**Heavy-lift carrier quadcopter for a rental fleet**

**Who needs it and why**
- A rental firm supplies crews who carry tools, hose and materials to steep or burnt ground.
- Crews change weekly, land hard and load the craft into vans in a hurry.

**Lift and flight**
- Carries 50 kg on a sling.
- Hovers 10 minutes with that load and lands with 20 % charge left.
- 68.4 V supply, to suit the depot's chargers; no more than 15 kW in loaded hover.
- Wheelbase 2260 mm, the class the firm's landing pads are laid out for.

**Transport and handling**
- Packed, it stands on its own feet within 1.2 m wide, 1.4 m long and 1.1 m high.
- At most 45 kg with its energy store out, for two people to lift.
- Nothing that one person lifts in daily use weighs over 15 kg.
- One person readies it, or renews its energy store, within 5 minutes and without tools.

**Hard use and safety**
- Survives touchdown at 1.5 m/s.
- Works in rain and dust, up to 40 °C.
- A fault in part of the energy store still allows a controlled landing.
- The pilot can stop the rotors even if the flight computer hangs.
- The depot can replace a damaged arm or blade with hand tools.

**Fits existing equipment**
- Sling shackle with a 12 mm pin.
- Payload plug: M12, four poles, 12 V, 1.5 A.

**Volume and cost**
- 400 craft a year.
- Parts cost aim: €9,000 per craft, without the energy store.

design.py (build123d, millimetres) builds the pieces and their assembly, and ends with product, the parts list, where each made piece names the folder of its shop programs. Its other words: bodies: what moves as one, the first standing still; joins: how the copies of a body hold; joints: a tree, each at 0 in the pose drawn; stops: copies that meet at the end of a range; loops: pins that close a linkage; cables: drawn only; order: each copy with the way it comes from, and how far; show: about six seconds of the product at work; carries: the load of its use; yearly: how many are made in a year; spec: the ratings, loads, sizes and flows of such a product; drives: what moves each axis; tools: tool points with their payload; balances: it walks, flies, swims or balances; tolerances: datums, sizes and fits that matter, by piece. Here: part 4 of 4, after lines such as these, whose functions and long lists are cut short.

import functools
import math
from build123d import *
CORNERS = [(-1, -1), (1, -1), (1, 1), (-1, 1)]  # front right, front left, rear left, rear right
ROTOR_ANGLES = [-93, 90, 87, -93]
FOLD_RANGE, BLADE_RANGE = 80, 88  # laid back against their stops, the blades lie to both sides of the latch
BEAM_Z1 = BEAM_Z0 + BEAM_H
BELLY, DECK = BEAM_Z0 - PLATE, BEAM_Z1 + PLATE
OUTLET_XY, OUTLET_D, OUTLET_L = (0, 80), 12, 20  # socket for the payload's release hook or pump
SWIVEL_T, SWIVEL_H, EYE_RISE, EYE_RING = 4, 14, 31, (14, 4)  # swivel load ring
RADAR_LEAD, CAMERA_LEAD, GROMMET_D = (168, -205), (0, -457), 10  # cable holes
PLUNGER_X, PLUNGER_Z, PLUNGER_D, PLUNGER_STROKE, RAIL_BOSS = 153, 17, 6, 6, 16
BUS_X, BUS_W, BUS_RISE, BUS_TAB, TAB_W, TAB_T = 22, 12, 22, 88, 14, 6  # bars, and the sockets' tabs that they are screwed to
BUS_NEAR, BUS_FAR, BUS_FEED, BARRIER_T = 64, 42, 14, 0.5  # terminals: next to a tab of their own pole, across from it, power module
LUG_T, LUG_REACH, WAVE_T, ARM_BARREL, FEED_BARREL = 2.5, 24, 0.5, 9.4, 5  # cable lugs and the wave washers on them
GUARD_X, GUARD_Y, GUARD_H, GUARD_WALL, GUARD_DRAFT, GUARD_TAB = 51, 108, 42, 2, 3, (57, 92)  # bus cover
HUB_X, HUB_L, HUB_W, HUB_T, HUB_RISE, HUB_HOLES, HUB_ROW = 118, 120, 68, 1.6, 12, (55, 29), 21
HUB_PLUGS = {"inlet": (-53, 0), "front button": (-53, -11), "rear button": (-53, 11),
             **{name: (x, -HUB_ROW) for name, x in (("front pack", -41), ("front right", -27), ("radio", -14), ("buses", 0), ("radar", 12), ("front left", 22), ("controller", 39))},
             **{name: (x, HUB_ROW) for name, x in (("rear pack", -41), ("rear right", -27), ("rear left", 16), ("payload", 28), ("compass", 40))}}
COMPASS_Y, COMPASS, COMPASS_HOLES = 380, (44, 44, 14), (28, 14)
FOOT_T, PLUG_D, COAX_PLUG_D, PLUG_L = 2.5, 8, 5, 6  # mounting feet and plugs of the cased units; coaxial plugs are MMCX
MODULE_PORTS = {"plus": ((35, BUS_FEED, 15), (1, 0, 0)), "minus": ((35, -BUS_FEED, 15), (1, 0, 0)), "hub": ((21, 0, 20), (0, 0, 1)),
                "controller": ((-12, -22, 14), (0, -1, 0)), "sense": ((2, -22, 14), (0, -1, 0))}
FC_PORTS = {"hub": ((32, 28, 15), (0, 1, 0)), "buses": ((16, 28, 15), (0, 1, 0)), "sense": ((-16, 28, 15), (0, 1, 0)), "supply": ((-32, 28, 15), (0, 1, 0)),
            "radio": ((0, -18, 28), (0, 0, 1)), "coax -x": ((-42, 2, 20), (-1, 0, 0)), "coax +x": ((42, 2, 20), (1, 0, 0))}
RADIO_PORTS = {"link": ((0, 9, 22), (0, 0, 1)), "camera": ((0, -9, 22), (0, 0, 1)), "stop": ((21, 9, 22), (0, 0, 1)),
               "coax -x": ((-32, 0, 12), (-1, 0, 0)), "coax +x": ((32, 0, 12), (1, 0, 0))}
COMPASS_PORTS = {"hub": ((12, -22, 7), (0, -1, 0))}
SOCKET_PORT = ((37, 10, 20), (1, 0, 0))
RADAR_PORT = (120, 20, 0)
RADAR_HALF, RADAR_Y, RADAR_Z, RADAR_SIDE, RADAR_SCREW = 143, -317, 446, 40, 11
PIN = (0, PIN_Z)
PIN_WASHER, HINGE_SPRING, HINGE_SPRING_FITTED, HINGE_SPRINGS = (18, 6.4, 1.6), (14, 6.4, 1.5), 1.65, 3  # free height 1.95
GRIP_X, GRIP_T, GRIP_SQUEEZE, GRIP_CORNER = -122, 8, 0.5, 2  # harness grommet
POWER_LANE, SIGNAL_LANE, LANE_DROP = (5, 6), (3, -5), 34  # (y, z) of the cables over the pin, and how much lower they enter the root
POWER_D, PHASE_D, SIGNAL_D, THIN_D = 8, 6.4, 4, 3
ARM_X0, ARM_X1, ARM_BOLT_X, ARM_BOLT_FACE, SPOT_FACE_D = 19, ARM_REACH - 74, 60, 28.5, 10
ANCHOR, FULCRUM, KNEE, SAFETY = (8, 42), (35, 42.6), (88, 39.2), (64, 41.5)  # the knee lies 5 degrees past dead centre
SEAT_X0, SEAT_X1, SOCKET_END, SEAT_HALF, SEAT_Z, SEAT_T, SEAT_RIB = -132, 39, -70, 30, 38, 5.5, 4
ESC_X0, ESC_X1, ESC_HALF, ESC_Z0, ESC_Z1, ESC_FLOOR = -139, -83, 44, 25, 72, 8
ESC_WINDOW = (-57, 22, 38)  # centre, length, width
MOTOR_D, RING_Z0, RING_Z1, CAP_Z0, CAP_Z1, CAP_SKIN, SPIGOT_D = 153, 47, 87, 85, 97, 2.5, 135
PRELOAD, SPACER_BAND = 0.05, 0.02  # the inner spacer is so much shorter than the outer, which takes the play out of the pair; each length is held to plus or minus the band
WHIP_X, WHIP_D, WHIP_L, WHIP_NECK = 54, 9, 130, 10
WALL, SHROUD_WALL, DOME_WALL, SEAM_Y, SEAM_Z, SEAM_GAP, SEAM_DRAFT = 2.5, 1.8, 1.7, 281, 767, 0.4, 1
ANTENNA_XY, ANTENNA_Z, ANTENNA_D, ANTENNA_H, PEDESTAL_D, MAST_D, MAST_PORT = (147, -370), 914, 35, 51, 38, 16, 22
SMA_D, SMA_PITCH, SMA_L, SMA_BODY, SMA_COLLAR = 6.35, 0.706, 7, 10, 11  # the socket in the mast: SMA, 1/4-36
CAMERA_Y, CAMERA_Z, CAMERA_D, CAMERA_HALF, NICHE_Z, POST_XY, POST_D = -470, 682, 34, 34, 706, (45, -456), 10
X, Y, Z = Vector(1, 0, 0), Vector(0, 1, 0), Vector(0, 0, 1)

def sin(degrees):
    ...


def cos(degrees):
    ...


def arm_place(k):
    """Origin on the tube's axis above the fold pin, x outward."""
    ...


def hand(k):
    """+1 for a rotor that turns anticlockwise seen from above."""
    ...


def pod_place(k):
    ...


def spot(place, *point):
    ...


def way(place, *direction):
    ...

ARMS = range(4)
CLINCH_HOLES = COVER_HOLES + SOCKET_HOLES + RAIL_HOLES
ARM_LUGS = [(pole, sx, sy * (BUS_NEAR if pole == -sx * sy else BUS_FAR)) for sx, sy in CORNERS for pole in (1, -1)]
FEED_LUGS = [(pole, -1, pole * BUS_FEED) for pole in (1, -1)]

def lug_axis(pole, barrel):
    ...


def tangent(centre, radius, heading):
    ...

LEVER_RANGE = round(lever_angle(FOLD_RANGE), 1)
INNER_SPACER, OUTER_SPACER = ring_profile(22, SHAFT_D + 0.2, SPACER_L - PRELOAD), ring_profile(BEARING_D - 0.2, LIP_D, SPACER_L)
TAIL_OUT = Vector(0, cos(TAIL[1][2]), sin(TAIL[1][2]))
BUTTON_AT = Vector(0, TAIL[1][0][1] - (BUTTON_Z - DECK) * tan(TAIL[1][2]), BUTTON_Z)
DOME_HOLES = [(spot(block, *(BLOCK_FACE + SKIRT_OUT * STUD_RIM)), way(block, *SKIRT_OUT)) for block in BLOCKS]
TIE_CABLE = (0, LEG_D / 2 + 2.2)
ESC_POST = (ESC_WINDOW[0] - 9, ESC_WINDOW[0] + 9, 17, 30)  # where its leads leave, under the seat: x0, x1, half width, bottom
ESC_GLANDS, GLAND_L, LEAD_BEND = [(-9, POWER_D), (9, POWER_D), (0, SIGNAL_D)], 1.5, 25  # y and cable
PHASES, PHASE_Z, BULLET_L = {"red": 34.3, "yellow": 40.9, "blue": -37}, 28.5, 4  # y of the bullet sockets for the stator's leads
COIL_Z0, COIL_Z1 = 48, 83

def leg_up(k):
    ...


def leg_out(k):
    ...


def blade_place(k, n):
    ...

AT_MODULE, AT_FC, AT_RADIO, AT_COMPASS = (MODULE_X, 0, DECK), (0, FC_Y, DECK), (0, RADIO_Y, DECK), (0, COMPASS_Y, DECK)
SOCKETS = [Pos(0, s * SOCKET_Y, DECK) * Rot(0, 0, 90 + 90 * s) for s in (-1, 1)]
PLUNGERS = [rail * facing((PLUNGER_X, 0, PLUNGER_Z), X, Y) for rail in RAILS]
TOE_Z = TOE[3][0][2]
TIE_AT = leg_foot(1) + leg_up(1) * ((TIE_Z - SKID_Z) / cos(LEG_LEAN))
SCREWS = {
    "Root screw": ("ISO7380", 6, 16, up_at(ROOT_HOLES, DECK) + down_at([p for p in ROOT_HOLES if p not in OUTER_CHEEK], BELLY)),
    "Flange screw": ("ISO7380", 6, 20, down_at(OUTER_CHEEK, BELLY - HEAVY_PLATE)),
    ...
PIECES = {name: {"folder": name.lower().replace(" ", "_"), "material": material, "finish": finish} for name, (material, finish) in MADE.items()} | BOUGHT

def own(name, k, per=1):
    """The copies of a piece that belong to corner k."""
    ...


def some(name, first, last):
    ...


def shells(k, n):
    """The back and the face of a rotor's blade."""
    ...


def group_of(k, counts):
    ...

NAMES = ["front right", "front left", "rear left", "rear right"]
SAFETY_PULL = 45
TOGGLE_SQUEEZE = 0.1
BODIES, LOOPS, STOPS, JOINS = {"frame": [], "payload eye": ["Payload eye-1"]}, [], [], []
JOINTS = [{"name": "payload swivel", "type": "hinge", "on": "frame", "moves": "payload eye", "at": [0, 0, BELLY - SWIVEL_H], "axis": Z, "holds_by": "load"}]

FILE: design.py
for k, name in enumerate(NAMES):
    arm, pod = arm_place(k), pod_place(k)
    BODIES[f"{name} arm"] = group_of(k, {
        "Knuckle": 1, "Hinge bush": 2, "Cable liner": 1, "Arm tube": 1, "Arm washer": 2, "Arm bolt": 2, "Blade strap": 1, "Motor seat": 1, "Clamp screw": 2, "Key screw": 1,
        "Motor controller": 1, "Controller screw": 4, "Stator carrier": 1, "Motor screw": 4, "Stator": 1, "Bearing outer": 2, "Outer spacer": 1, "Shroud left": 1, "Shroud right": 1,
        "Shroud screw": 4, "Whip antenna": int(k < 2)})
    BODIES[f"{name} lever"] = group_of(k, {"Latch lever": 1, "Lever dowel": 1})
    BODIES[f"{name} link"] = group_of(k, {"Latch link": 2, "Latch pin": 2, "Latch clip": 2})
    BODIES[f"{name} safety"], BODIES[f"{name} plunger"] = own("Safety pin", k), own("Plunger pin", k)
    BODIES[f"{name} rotor"] = group_of(k, {
        "Rotor cap": 1, "Magnet ring": 1, "Ring screw": 6, "Motor shaft": 1, "Bearing inner": 2, "Inner spacer": 1, "Shaft retainer": 1, "Shaft screw": 1,
        "Blade holder": 1, "Blade clamp": 1, "Holder screw": 4, "Pivot sleeve": 2, "Friction washer": 4, "Disc spring": 2, "Blade bolt": 2, "Blade nut": 2})
    on_arm = lambda p: spot(arm, p[0], 0, p[1])
    sideways, unlocked = way(arm, 0, 1, 0), {f"{name} safety": SAFETY_PULL}
    JOINTS += [
        {"name": f"{name} fold", "type": "hinge", "on": "frame", "moves": f"{name} arm", "at": on_arm(PIN), "axis": sideways,
         "range": [-TOGGLE_SQUEEZE, FOLD_RANGE], "after": unlocked, "holds_by": own("Safety pin", k) + own("Latch lever", k)},  # behind the toggle
        {"name": f"{name} lever", "type": "hinge", "on": f"{name} arm", "moves": f"{name} lever", "at": on_arm(FULCRUM), "axis": -sideways,
         "range": [0, LEVER_RANGE], "after": unlocked, "holds_by": own("Safety pin", k) + own("Knuckle", k)},
        {"name": f"{name} link", "type": "hinge", "on": f"{name} lever", "moves": f"{name} link", "at": on_arm(KNEE), "axis": sideways},
        {"name": f"{name} safety", "type": "slide", "on": f"{name} arm", "moves": f"{name} safety", "at": on_arm(SAFETY), "axis": sideways,
         "range": [0, SAFETY_PULL], "comes_out": True},
        {"name": f"{name} plunger", "type": "slide", "on": "frame", "moves": f"{name} plunger", "at": PLUNGERS[k].position, "axis": way(PLUNGERS[k], 0, 0, 1),
         "range": [0, PLUNGER_STROKE], "holds_by": own("Plunger body", k) + own("Plunger pin", k)},
        {"name": f"{name} rotor", "type": "hinge", "on": f"{name} arm", "moves": f"{name} rotor", "at": spot(pod, 0, 0, CAP_Z1), "axis": way(pod, 0, 0, 1)}]
    LOOPS.append({"between": [f"{name} link", "frame"], "at": on_arm(ANCHOR), "axis": sideways})
    STOPS += [{"joint": f"{name} fold", "at": -TOGGLE_SQUEEZE, "between": own("Knuckle", k) + own("Stop screw", k, 2)[:1]},
              {"joint": f"{name} fold", "at": FOLD_RANGE, "between": own("Knuckle", k) + own("Arm root", k)},
              *[{"joint": f"{name} lever", "at": end, "between": own("Latch lever", k) + own("Knuckle", k)} for end in (0, LEVER_RANGE)]]
    for n in (0, 1):
        back, face, tang, bush = BODIES[f"{name} blade {n + 1}"] = [*shells(k, n), own("Blade tang", k, 2)[n], own("Blade bush", k, 2)[n]]
        JOINS += [[back, face, "glue"], [tang, back, "glue"], [tang, face, "glue"]]  # epoxy on plasma-treated faces, in one cure
        JOINS += [[bush, tang, "press"], [bush, back, "glue"], [bush, face, "glue"]]  # the nest's pin fills the bush and keeps the glue off its lining
        JOINTS.append({"name": f"{name} blade {n + 1}", "type": "hinge", "on": f"{name} rotor", "moves": f"{name} blade {n + 1}", "at": blade_place(k, n).position,
                       "axis": way(pod, 0, 0, 1), "range": [-BLADE_RANGE, BLADE_RANGE], "holds_by": [own("Friction washer", k, 4)[n + 2], back]})  # under the disc spring
        STOPS += [{"joint": f"{name} blade {n + 1}", "at": end, "between": [back, *own("Blade holder", k)]} for end in (-BLADE_RANGE, BLADE_RANGE)]
    for piece, per, holder, how in (("Hinge bush", 2, "Knuckle", "press"), ("Lever dowel", 1, "Latch lever", "press"), ("Arm tube", 1, "Knuckle", "glue"),
                                    ("Arm tube", 1, "Motor seat", "clamp"), ("Stator", 1, "Stator carrier", "glue"), ("Bearing outer", 2, "Stator carrier", "press"),
                                    ("Bearing inner", 2, "Motor shaft", "press"), ("Harness grommet", 1, "Arm root", "press"), ("Leg", 1, "Leg flange", "weld"),
                                    ("Root dowel", 4, "Arm root", "press"), ("Blade strap", 1, "Arm tube", "tie"), ("Dome receptacle", 1, "Dome block", "press")):
        JOINS += [[copy, *own(holder, k), how] for copy in own(piece, k, per)]
    JOINS += [[clip, pin, "snap"] for clip, pin in zip(own("Latch clip", k, 2), own("Latch pin", k, 2))]
    JOINS += [[*own("Leg", k), f"Skid-{1 + (CORNERS[k][0] > 0)}", "weld"], [*own("Leg", k), f"Brace-{1 + (CORNERS[k][1] > 0)}", "weld"]]  # TIG
JOINS += [[tab, "Brace-1", "weld"] for tab in some("Radar tab", 1, 2)] + [["Cable tie-1", "Leg-2", "tie"]]
JOINS += [[f"Cable bush-{n}", f"Antenna mast-{n}", "press"] for n in (1, 2)] + [["Grommet-1", "Bottom plate-1", "snap"], ["Grommet-2", "Top plate-1", "snap"]]
JOINS += [[saddle, "Bottom plate-1", "snap"] for saddle in some("Wire saddle", 1, 4)]
JOINS += [[panel, "Bottom plate-1", "glue"] for panel in some("Belly panel", 1, 4)] + [["Cover seal-1", "Top plate-1", "glue"], ["Bus barrier-1", "Bus bar-1", "glue"]]
JOINS += [[grommet, "Dome-1", "snap"] for grommet in some("Dome grommet", 1, 4)]
JOINS += [[pack, "Top plate-1", "rests"] for pack in some("Battery", 1, 2)]  # and two plungers keep each from lifting
CLINCHED = some("Small clinch nut", 1, len(CLINCH_HOLES)) + some("Standoff", 1, 4)
JOINS += [[copy, "Top plate-1", "press"] for copy in CLINCHED]


def put(copies, coming=None, travel=40):
    step = {"put": [copies] if isinstance(copies, str) else copies}
    return step | {"from": coming, "travel": travel} if coming is not None else step


def drive_in(name, numbers=None):
    """Steps for screws, each along its own axis; those that point the same way go in together."""
    places, steps = SCREWS[name][3], {}
    for n in numbers or range(1, len(places) + 1):
        out = way(places[n - 1], 0, 0, 1)
        steps.setdefault(tuple(round(v, 4) for v in out), put([], out, SCREWS[name][2] + 5))["put"].append(f"{name}-{n}")
    return list(steps.values())


def arm_steps(k):
    arm, pod = arm_place(k), pod_place(k)
    out, left, up, pod_left, pod_up = way(arm, 1, 0, 0), way(arm, 0, 1, 0), Z, way(pod, 0, 1, 0), way(pod, 0, 0, 1)
    one = lambda name, per=1, n=0: own(name, k, per)[n]
    tighten = lambda name, per=1: drive_in(name, range(k * per + 1, (k + 1) * per + 1))
    bearing = lambda n: [one("Bearing outer", 2, n), one("Bearing inner", 2, n)]
    name = NAMES[k]
    return [  # the controller's leads go down through the seat's window and along the tube as it goes on, and through the root as the arm goes on
        {"group": f"{name} bell", "steps": [put(one("Rotor cap")), put(one("Magnet ring"), -pod_up), *tighten("Ring screw", 6), put(one("Motor shaft"), pod_up, 70)]},
        {"group": f"{name} motor", "steps": [
            put(one("Stator carrier")), put(bearing(1), -pod_up, 55), put(one("Outer spacer"), -pod_up, 45), put(one("Inner spacer"), -pod_up, 45),
            put(bearing(0), -pod_up, 20), put(one("Stator"), pod_up, 45), put(f"@{name} bell", pod_up, 60), put(one("Shaft retainer"), -pod_up, 15),
            *tighten("Shaft screw")]},
        {"group": f"{name} arm", "steps": [
            put(one("Knuckle")), put(one("Hinge bush", 2, 0), left, 25), put(one("Hinge bush", 2, 1), -left, 25), put(one("Latch lever"), up),
            put(one("Lever dowel"), left, 50), put(one("Cable liner"), out, 115), put(one("Arm tube"), out, 90),
            put(one("Arm washer", 2, 0), left, 10), put(one("Arm washer", 2, 1), -left, 10), *tighten("Arm bolt", 2), {"put": own("Blade strap", k), "in_place": "wound"},
            put(one("Motor seat"), out, 70), *tighten("Key screw"), *tighten("Clamp screw", 2), put(one("Motor controller"), pod_up, 50),
            *tighten("Controller screw", 4), put(f"@{name} motor", pod_up, 60), *tighten("Motor screw", 4), put(one("Shroud left"), pod_left, 90),
            *([put(one("Whip antenna"), -pod_left, 90)] if k < 2 else []), put(one("Shroud right"), -pod_left, 90), *tighten("Shroud screw", 4)]},
        put(own("Stop nut", k, 2), out, 35), put(own("Stop screw", k, 2), out, 40),
        put(f"@{name} arm", out, 60), put(own("Brake plate", k, 2), -up, 45), put(one("Hinge pin"), -left, 65), put(one("Pin washer"), left, 10),
        *[put(spring, left, 10) for spring in own("Hinge spring", k, HINGE_SPRINGS)], *tighten("Pin screw"), put(one("Harness grommet"), -out, 24),
        put(one("Latch link", 2, 0), left, 25), put(one("Latch link", 2, 1), -left, 25), put(own("Latch pin", k, 2), -left, 60),
        put(own("Latch clip", k, 2), up, 20), put(one("Safety pin"), left, 55)]  # the stop screws are set and locked last


def propeller_steps(k):
    up, name, washers = way(pod_place(k), 0, 0, 1), NAMES[k], own("Friction washer", k, 4)
    bushed = [{"group": f"{name} tang {n + 1}", "steps": [put(own("Blade tang", k, 2)[n]), put(own("Blade bush", k, 2)[n], up, 15)]} for n in (0, 1)]
    bonded = [{"group": f"{name} blade {n + 1}", "steps": [put(shells(k, n)[1]), put(f"@{name} tang {n + 1}", up, 20), put(shells(k, n)[0], up, 70)]} for n in (0, 1)]
    return [*bushed, *bonded, {"group": f"{name} propeller", "steps": [
        put(own("Blade holder", k)), *drive_in("Blade bolt", (2 * k + 1, 2 * k + 2)), put(own("Pivot sleeve", k, 2), up), put(washers[:2], up),
        *[put(f"@{name} blade {n}", up, 70) for n in (1, 2)], put(washers[2:], up), put(own("Disc spring", k, 2), up),
        put(own("Blade clamp", k), up), put(own("Blade nut", k, 2), up, 15)]},
        put(f"@{name} propeller", up), *drive_in("Holder screw", range(4 * k + 1, 4 * k + 5))]


def dowel_steps(k):
    dowels = own("Root dowel", k, 4)
    return [put(dowels[:2], Z, 20), put(dowels[2:], -Z, 25)]


def rail_steps(k):
    name, out = f"{NAMES[k]} rail", way(PLUNGERS[k], 0, 0, 1)
    return [{"group": name, "steps": [put(own("Battery rail", k)), put(own("Plunger body", k) + own("Plunger pin", k), out, 30)]}, put(f"@{name}", Z, 75)]


def block_steps(k):
    name, out = f"{NAMES[k]} block", DOME_HOLES[k][1]
    return [{"group": name, "steps": [put(own("Dome block", k)), put(own("Dome receptacle", k), -out, 14)]}, put(f"@{name}", Z)]


def foot_steps(k):
    (outer, inner), washers, out = own("Foot", k, 2), own("Foot washer", k, 6), leg_out(k)
    return [put(outer, out), put(inner, -out), put(washers[:3], out, 25), *drive_in("Foot bolt", [k + 1]), *drive_in("Ear bolt", (2 * k + 1, 2 * k + 2)),
            put(washers[3:], -out, 25), put(own("Foot nut", k, 3), -out, 20)]


ORDER = [
    put("Skid-1"), put(["Leg-1", "Leg-4"], leg_up(0)), put(some("Brace", 1, 2), X), put(["Leg-2", "Leg-3"], X), put("Skid-2", -leg_up(1)),
    put(some("Leg flange", 1, 4), Z), put(some("Radar tab", 1, 2), (0, -cos(60), sin(60))),
    *[step for k in ARMS for step in foot_steps(k)],
    put("Bottom plate-1", Z), put("Grommet-1", Z, 10), put(some("Wire saddle", 1, 4), Z, 10), put(some("Belly panel", 1, 4), Z, 10),
    put("Payload socket-1", -Z, 30), put("Payload socket nut-1", Z, 25), put(some("Arm root", 1, 4), Z),
    put(some("Side beam", 1, 2) + some("Cross beam", 1, 2), Z, 130), put("Payload beam-1", Z, 130),
    {"group": "deck", "steps": [put("Top plate-1"), put(CLINCHED, -Z, 20), put(some("Antenna mast", 1, 2), Z),
                                *drive_in("Mast screw"), put(some("Antenna socket", 1, 2), Z, 15), put("Cable bush-1", X, 10), put("Cable bush-2", -X, 10), put("Grommet-2", Z, 10),
                                put(some("Chin post", 1, 2), -Z), *drive_in("Post screw")]},
    put("@deck", Z, 160), *drive_in("Root screw"), *drive_in("Beam screw"), *drive_in("Long beam screw", range(1, 5)),
    *[{"put": own("Flange screw", k, 2), "path": [[0, 0, -30], [0, 200 * CORNERS[k][1], 0]]} for k in ARMS],
    *[step for k in ARMS for step in dowel_steps(k)],  # the frame's screws are tightened once the pins are in
    *[step for k in ARMS for step in rail_steps(k) + block_steps(k)], *drive_in("Rail screw"), *drive_in("Block screw"), put("Cover seal-1", Z, 130),
    put(["Payload swivel-1", "Payload eye-1"], -Z), *drive_in("Swivel screw"),
    {"group": "bus", "steps": [put("Bus bar-1"), put("Bus barrier-1", Z, 10), *[put(own("Battery socket", n) + own("Socket contact", n, 2), Z) for n in (0, 1)],
                               put("Bus bar-2", Z), put(some("Terminal washer", 1, 2), Z), put(some("Terminal washer", 3, 4), -Z), *drive_in("Bus screw")]},
    put("@bus", Z), *drive_in("Socket screw"),
    put("Radar-1", -Y, 70), *drive_in("Radar screw"), {"put": ["Cable tie-1"], "in_place": "tied"},
    *[step for k in ARMS for step in arm_steps(k)],
    put(some("Arm lug", 1, 8) + some("Feed lug", 1, 2), Z), put(some("Terminal washer", 5, 14), Z), *drive_in("Lug screw"), put("Bus cover-1", Z, 50),
    put(["Hub board-1", "Power module-1", "Flight controller-1", "Radio-1", "Compass-1"], Z), *drive_in("Unit screw"),
    put("Chin-1", -Z, 110), *drive_in("Long beam screw", (5, 6)), put("Camera-1", -Z, 90), *drive_in("Camera screw"),
    {"group": "tail", "steps": [put("Tail cover-1"), put("Arming button-1", TAIL_OUT, 30), put("Button nut-1", -TAIL_OUT, 22)]},
    put("@tail", Z, 70), put("Nose-1", Z, 170), *drive_in("Cover screw"), put(some("Satellite antenna", 1, 2), Z),
    put(some("Battery", 1, 2), Z, 400) | {"aside": {f"Plunger pin-{n}": way(plunger, 0, 0, PLUNGER_STROKE) for n, plunger in enumerate(PLUNGERS, 1)}},
    {"group": "dome", "steps": [put("Dome-1"), *[put(f"Dome grommet-{n}", out, 10) for n, (_, out) in enumerate(DOME_HOLES, 1)]]}, put("@dome", Z, 180),
    *[put(f"Dome screw-{n}", out, 20) for n, (_, out) in enumerate(DOME_HOLES, 1)],
    *[step for k in ARMS for step in propeller_steps(k)]]

# Supply rails
#   68.4 V, 220 A in loaded hover, 560 A peak: two fused packs in parallel -> anti-spark sockets -> tinned copper bars, 12 x 6.35, each fed from both ends.
#     Each motor controller: its own pair of 16 mm2 silicone leads (55 A in hover, 140 A peak), through its arm to two lugs;
#     three 10 mm2 phase leads (80 A in hover, 160 A peak) from its stator to its bullet sockets.
#     Power module: a pair of 1.5 mm2 wires, 40 long (1 A); the plus wire is a 5 A fusible link.
#   12 V A, 5 A: power module -> flight controller, by a lead of its own down the right side.
#   12 V for the radio, 1 A: power module, from A and B through a diode and a 1.5 A limiter each -> hub board, in the lead of 12 V B -> radio, in the lead of its
#     stop contacts. It also works the stop relays, and the radio feeds the camera.
#   12 V B, 5 A: power module -> hub board -> a fuse for each branch: four position lamps and the compass 0.5 A each, radar 1 A, payload socket 2.5 A,
#     the flight controller's second input 2 A. The craft flies on either rail alone.
#   Throttle: a PWM line of its own from the flight controller through 330 ohm on the hub to each motor controller, in a four-core cable with the lamp's 12 V.
#     Radar and compass each have their own CAN pair, ended with 120 ohm in the units at both ends. One more PWM line works the payload's hook or pump.
#   Charge: each pack reports its cell voltages, current, charge and temperature on isolated CAN, by a short stub through its socket and the hub: the front pack on
#     the radar's pair, the rear pack on the compass's. The power module sends the bars' voltage, divided by 25, on a lead of its own. The flight controller shows
#     all this to the pilot and arms only on two packs. It warns at 30 %, turns home at 20 %, and lands at 10 %, under 60 V, or when a pack drops out or falls silent.
#   Braking: the motors are sensorless, with no encoders and no brakes. The controllers feed the rotors' energy (2.4 kJ when the load is dropped) back into the packs,
#     whose switches conduct both ways and take 60 A each; a pack joins the bars only within 1 V of the other. Over 80 V a controller lets its rotor coast,
#     and a coasting motor gives 52 V at most.
#   Coaxial cables: antenna sockets -> flight controller; whips -> radio, through the front arms.
#   Remote stop: the radio's two-pole stop contact sets two bistable relays on the hub, which short all four PWM lines to ground with no processor between,
#     and a controller without PWM drives nothing. The relays stay set with or without power, until the pilot pulses the reset contact; the radio stays alive.
#   Stop button: the latching button on the tail is the ground crew's isolator. Each of its two make contacts shuts one pack's inhibit input, by a lead and a plug
#     of its own, and so cuts the 68 V; the four position lamps go out. An open plug or a cut lead switches nothing off in flight.
#   Seat detection: a pack's blades are dead until its ground and screen pins, which mate last, are joined through the hub. Under flight current it ignores them.
# From the root's grommet to the loose turns, an arm's cables lie together in a braided sleeve, which is left out
LOOSE_TURNS = (13, 145)  # radius and lay
HUB_Z = BEAM_Z1 + HUB_RISE + HUB_T


def on(body, place, *stations):
    return [[body, spot(place, *p), way(place, *d)] for p, d in stations]


def on_frame(k, *stations):
    """Stations given for the rear left quarter, mirrored into that of corner k."""
    sx, sy = CORNERS[k]
    return [["frame", *[[sx * x, sy * y, z] for x, y, z in station]] for station in stations]


def out_of(origin, port):
    at, out = map(Vector, port)
    return [["frame", Vector(origin) + at + out * PLUG_L, out]]


def into(origin, port):
    return [[body, at, -out] for body, at, out in out_of(origin, port)]


def cable(d, colour, *runs):
    return {"d": d, "finish": f"{colour} rubber", "through": [station for run in runs for station in run]}


def through_arm(k, lane, z):
    """From the mouth of the root over the fold pin into the tube, where three loose turns hold the fold's 40 mm of slack; z is its height at the hinge."""
    y, arm, (radius, lay) = -hand(k) * lane, arm_place(k), LOOSE_TURNS
    start, swing = math.degrees(math.atan2(math.copysign(1, z), math.copysign(1, y))), 2 * math.pi * radius / lay
    turns = [((120 + lay * n / 4, *tangent((0, 0), radius, start + 90 * n)), (1, *tangent((0, 0), swing, start + 90 * (n + 1)))) for n in range(13)]
    return (on("frame", arm, ((GRIP_X, y, z - LANE_DROP), X), ((GRIP_X + GRIP_T, y, z - LANE_DROP), X), ((-55, y, z - LANE_DROP / 2), (1, 0, 0.5)))
            + on(f"{NAMES[k]} arm", arm, ((2, y, z), (1, 0, 0.05)), ((ARM_BOLT_X, y, z + math.copysign(3, z)), X), *turns))


def hub_plug(name):
    x, y = HUB_PLUGS[name]
    return [["frame", [HUB_X + x, y, HUB_Z], Z]]


def beside_pack(k, lane, z):
    """Down through the deck's window and along the battery; lane is its x there."""
    drop, y = 174 + (lane - 161) * 0.55, 62 + (z - 752) * 1.1
    return on_frame(k, ((drop, y, 800), (0, 0.4, -1)), ((drop - 2, y + 53, z), (-0.1, 1, 0)), ((lane, 180, z), Y), ((lane, 225, z), Y))


def from_hub(k, plug, lane, z):
    """In an arch from its plug to the deck's window; to the right side, over the bus cover."""
    start, run = hub_plug(plug), beside_pack(k, lane, z)
    (x, y, _), (x1, y1, _) = start[0][1], run[0][1]
    if CORNERS[k][0] < 0:
        return start + on_frame(k, ((28 - x, abs(y), 850), X), ((120, abs(y) + 4, 844), (1, 0.2, -0.1))) + run
    rise = min(math.dist((x, y), (x1, y1)) / 2 + 4, 45)
    return start + [["frame", [(x + x1) / 2, (y + y1) / 2, HUB_Z + rise], [x1 - x, y1 - y, 0]]] + run


def under_deck(k, n):
    """The nth cable round the battery's corner, and up through the slot into the nose or the tail cover."""
    z = 752 + 5 * n
    return on_frame(k, ((151, 254, z), Y), ((122, 290, z + 8), (-1, 0.25, 0.3)), ((80 - 6 * n, 297, 792), (-0.6, 0, 0.8)), ((46 - 14 * n, 314, 818 + 3 * n), (-0.6, 0.8, 0.1)))


def to_socket(n):
    at, out = map(Vector, SOCKET_PORT)
    return on("frame", SOCKETS[n], (at + (34, 22, 8), -Y), (at + out * PLUG_L, -out))


def to_gland(k, y):
    """Out of the tube and up to the controller."""
    x, z = ESC_WINDOW[0], ESC_POST[3] - GLAND_L
    return on(f"{NAMES[k]} arm", pod_place(k), ((x - LEAD_BEND, y, z - LEAD_BEND), X), ((x, y, z), Z))


CABLES = []
for k, name in enumerate(NAMES):
    body, pod, side = f"{name} arm", pod_place(k), -hand(k)
    for pole, _, y in ARM_LUGS[2 * k:2 * k + 2]:
        y, z = abs(y), DECK + lug_axis(pole, ARM_BARREL)
        lane, x = (-POWER_LANE[0], 162) if y == BUS_FAR else (POWER_LANE[0], 153)
        CABLES.append(cable(POWER_D, "red" if pole > 0 else "black",
                            on_frame(k, ((BUS_X + LUG_REACH, y, z), X), ((62, y, z), X), ((x - 34, y + 12, 802), (0.7, 0.55, -0.45)), ((x, 160, 772), Y), ((x, 225, 771), Y),
                                     ((x - 1, 260, 770), Y)),
                            through_arm(k, lane, POWER_LANE[1]), to_gland(k, math.copysign(ESC_GLANDS[0][0], side * lane))))
    CABLES.append(cable(SIGNAL_D, "black", from_hub(k, name, 161, 759), on_frame(k, ((160, 260, 759), Y)), through_arm(k, -SIGNAL_LANE[0], SIGNAL_LANE[1]), to_gland(k, 0)))
    for colour, y in PHASES.items():
        CABLES.append(cable(PHASE_D, colour, on(body, pod, ((ESC_X1 + BULLET_L, y, PHASE_Z), X), ((-59.5, y, PHASE_Z), X), ((-40, y, COIL_Z0), Z))))
for k, side in enumerate(("-x", "+x")):
    x, y, z = ANTENNA_XY[0], -ANTENNA_XY[1], DECK + MAST_PORT - 1.5
    CABLES.append(cable(THIN_D, "black", on_frame(k, ((x, y, ANTENNA_Z - WALL - SMA_BODY), -Z), ((x + 1.5, y, z + 9.5), -Z), ((x - 8, y, z), -X)), into(AT_FC, FC_PORTS[f"coax {side}"])))
    CABLES.append(cable(THIN_D, "black", out_of(AT_RADIO, RADIO_PORTS[f"coax {side}"]),
                        on_frame(k, ((88, 390, 809), -Y), ((92, 322, 813), (0.1, -1, 0)), ((106, 297, 796), (0.5, -0.4, -0.8)), ((142, 283, 760), (1, 0.1, -0.2))),
                        through_arm(k, *SIGNAL_LANE), on(f"{NAMES[k]} arm", pod_place(k), ((-70, 0, -12), X), ((36, 0, -14), X), ((WHIP_X, 0, TOE_Z + 11 + SHROUD_WALL), -Z))))
for pole, side, y in FEED_LUGS:
    CABLES.append(cable(THIN_D, "red" if pole > 0 else "black", on("frame", Pos(0, y, DECK + lug_axis(pole, FEED_BARREL)), ((side * (BUS_X + LUG_REACH), 0, 0), side * X),
                                                                   ((side * (GUARD_X + 2), 0, 0), side * X)), into(AT_MODULE, MODULE_PORTS["plus" if pole > 0 else "minus"])))

CABLES += [
    cable(SIGNAL_D, "red", out_of(AT_MODULE, MODULE_PORTS["controller"]), beside_pack(0, 151, 752), under_deck(0, 0), into(AT_FC, FC_PORTS["supply"])),
    cable(THIN_D, "yellow", out_of(AT_MODULE, MODULE_PORTS["sense"]), beside_pack(0, 151, 757), under_deck(0, 1), into(AT_FC, FC_PORTS["sense"])),
    cable(SIGNAL_D, "red", out_of(AT_MODULE, MODULE_PORTS["hub"]), on("frame", Location(), ((-76, 0, 851), X), ((38, 0, 849), X)), [["frame", hub_plug("inlet")[0][1], -Z]]),
    cable(SIGNAL_D, "black", from_hub(1, "controller", 151, 752), under_deck(1, 0), into(AT_FC, FC_PORTS["hub"])),
    cable(SIGNAL_D, "black", from_hub(1, "buses", 151, 757), under_deck(1, 1), into(AT_FC, FC_PORTS["buses"])),
    cable(SIGNAL_D, "yellow", from_hub(1, "radio", 151, 762), under_deck(1, 2), on_frame(1, ((21, 352, 840), Y), ((21, 400, 846), Y)), into(AT_RADIO, RADIO_PORTS["stop"])),
    cable(SIGNAL_D, "black", from_hub(2, "compass", 151, 752), under_deck(2, 0), into(AT_COMPASS, COMPASS_PORTS["hub"])),
    *[cable(THIN_D, "yellow", from_hub(2, plug, 151, 752 + 5 * n), under_deck(2, n), on("frame", Pos(x, 0, 0), ((3, COMPASS_Y, 824), Y), (BUTTON_AT - TAIL_OUT * 20, TAIL_OUT)))
      for n, plug, x in ((1, "front button", 2.5), (2, "rear button", -2.5))],
    cable(SIGNAL_D, "yellow", hub_plug("front pack"), on("frame", Location(), ((75, -50, 844), -Y)), to_socket(0)),
    cable(SIGNAL_D, "yellow", hub_plug("rear pack"), on("frame", Location(), ((44, 38, 850), (-1, 0.5, 0)), ((-46, 72, 848), (-1, 0.7, -0.1))), to_socket(1)),
    cable(SIGNAL_D, "black", hub_plug("payload"), on_frame(2, ((126, 52, 846), (-0.6, 1, 0)), ((86, 88, 800), (-0.2, 0.3, -1)), ((30, 90, 778), (-1, -0.4, 0))),
          on("frame", Location(), ((*OUTLET_XY, BELLY + OUTLET_L), -Z))),
    cable(SIGNAL_D, "black", from_hub(1, "radar", 168, 752)[:-2], on_frame(1, ((RADAR_LEAD[0], -RADAR_LEAD[1] - 16, 755), Y), ((RADAR_LEAD[0], -RADAR_LEAD[1], 739), -Z), ((RADAR_LEAD[0], -RADAR_LEAD[1], 728), -Z)),
          [["frame", TIE_AT + Y * TIE_CABLE[1] + leg_up(1) * rise, -leg_up(1)] for rise in (150, 0)],
          on_frame(1, ((245, 262, 432), -X), ((150, 264, 440), -X)), into((0, RADAR_Y, RADAR_Z), (RADAR_PORT, Y))),
    cable(SIGNAL_D, "black", out_of(AT_FC, FC_PORTS["radio"]), on("frame", Location(), ((0, -404, 848.5), -Y)), into(AT_RADIO, RADIO_PORTS["link"])),
    cable(THIN_D, "black", out_of(AT_RADIO, RADIO_PORTS["camera"]),
          on("frame", Location(), ((0, CAMERA_LEAD[1] + 10, 838.5), -Y), ((*CAMERA_LEAD, 828.5), -Z), ((*CAMERA_LEAD, NICHE_Z), -Z)))]


def all_of(joint, value):
    return {f"{name} {joint}": value(k) if callable(value) else value for k, name in enumerate(NAMES)}


def stowed(k):
    """The turn that lays a rotor's first blade back along its arm."""
    return math.copysign(BLADE_RANGE, ROTOR_ANGLES[k])


def squared(k):
    """The turn that sets a rotor's holder square to its arm, as the strap holds it."""
    return math.copysign(90, ROTOR_ANGLES[k]) - ROTOR_ANGLES[k]


def spacer_length(profile):
    """The end faces of a bearing spacer, which share the band of its length."""
    diameters, heights = zip(*profile)
    r = (min(diameters) + max(diameters)) / 4
    return {"general": "ISO 2768-mK", "datums": [[r, 0, 0]], "features": [{"at": [r, 0, z], "place": SPACER_BAND / 2} for z in (0, max(heights))]}


PAYLOAD_KG, EYE_AT = 50, [0, 0, BELLY - EYE_RISE - EYE_RING[0] + EYE_RING[1]]
product = {
    "name": "Dual-battery carrier quadcopter, 2260 mm wheelbase", "yearly": 400, "balances": True,
    "pieces": PIECES, "bodies": BODIES, "joins": JOINS, "joints": JOINTS, "loops": LOOPS, "stops": STOPS, "order": ORDER, "cables": CABLES,
    # Direct drive. Hover with the full payload asks 17 N m, full thrust (1.9 times the loaded weight) 33 N m.
    "drives": [{"joint": f"{name} rotor", "by": own("Stator", k) + own("Magnet ring", k), "rated": 19, "peak": 37, "speed": 2350 * 6, "brake": False}
               for k, name in enumerate(NAMES)],
    "tools": [{"on": "Payload eye-1", "at": EYE_AT, "payload_kg": PAYLOAD_KG}],
    "carries": [{"on": ["Payload eye-1"], "newtons": 490}],
    "tolerances": {"Inner spacer": spacer_length(INNER_SPACER), "Outer spacer": spacer_length(OUTER_SPACER)},
    "show": [{"move": all_of("rotor", squared) | all_of("blade 1", stowed) | all_of("blade 2", lambda k: -stowed(k)) | all_of("safety", SAFETY_PULL), "seconds": 0.8},
             {"move": all_of("lever", LEVER_RANGE - 2), "seconds": 1.1}, {"move": all_of("lever", 0), "seconds": 1.1},
             {"move": all_of("blade 1", 0) | all_of("blade 2", 0) | all_of("safety", 0), "seconds": 0.8},
             {"move": all_of("rotor", lambda k: 1440 * hand(k)), "seconds": 2.6, "steady": True}],
    "spec": {"grams": 58000, "volts": 68.4, "watts": 15000,
             "loads": [{"on": own("Motor seat", k)[0], "newtons": 540, "way": [0, 0, 1], "at": spot(pod_place(k), 0, 0, SEAT_Z)} for k in ARMS]},
}
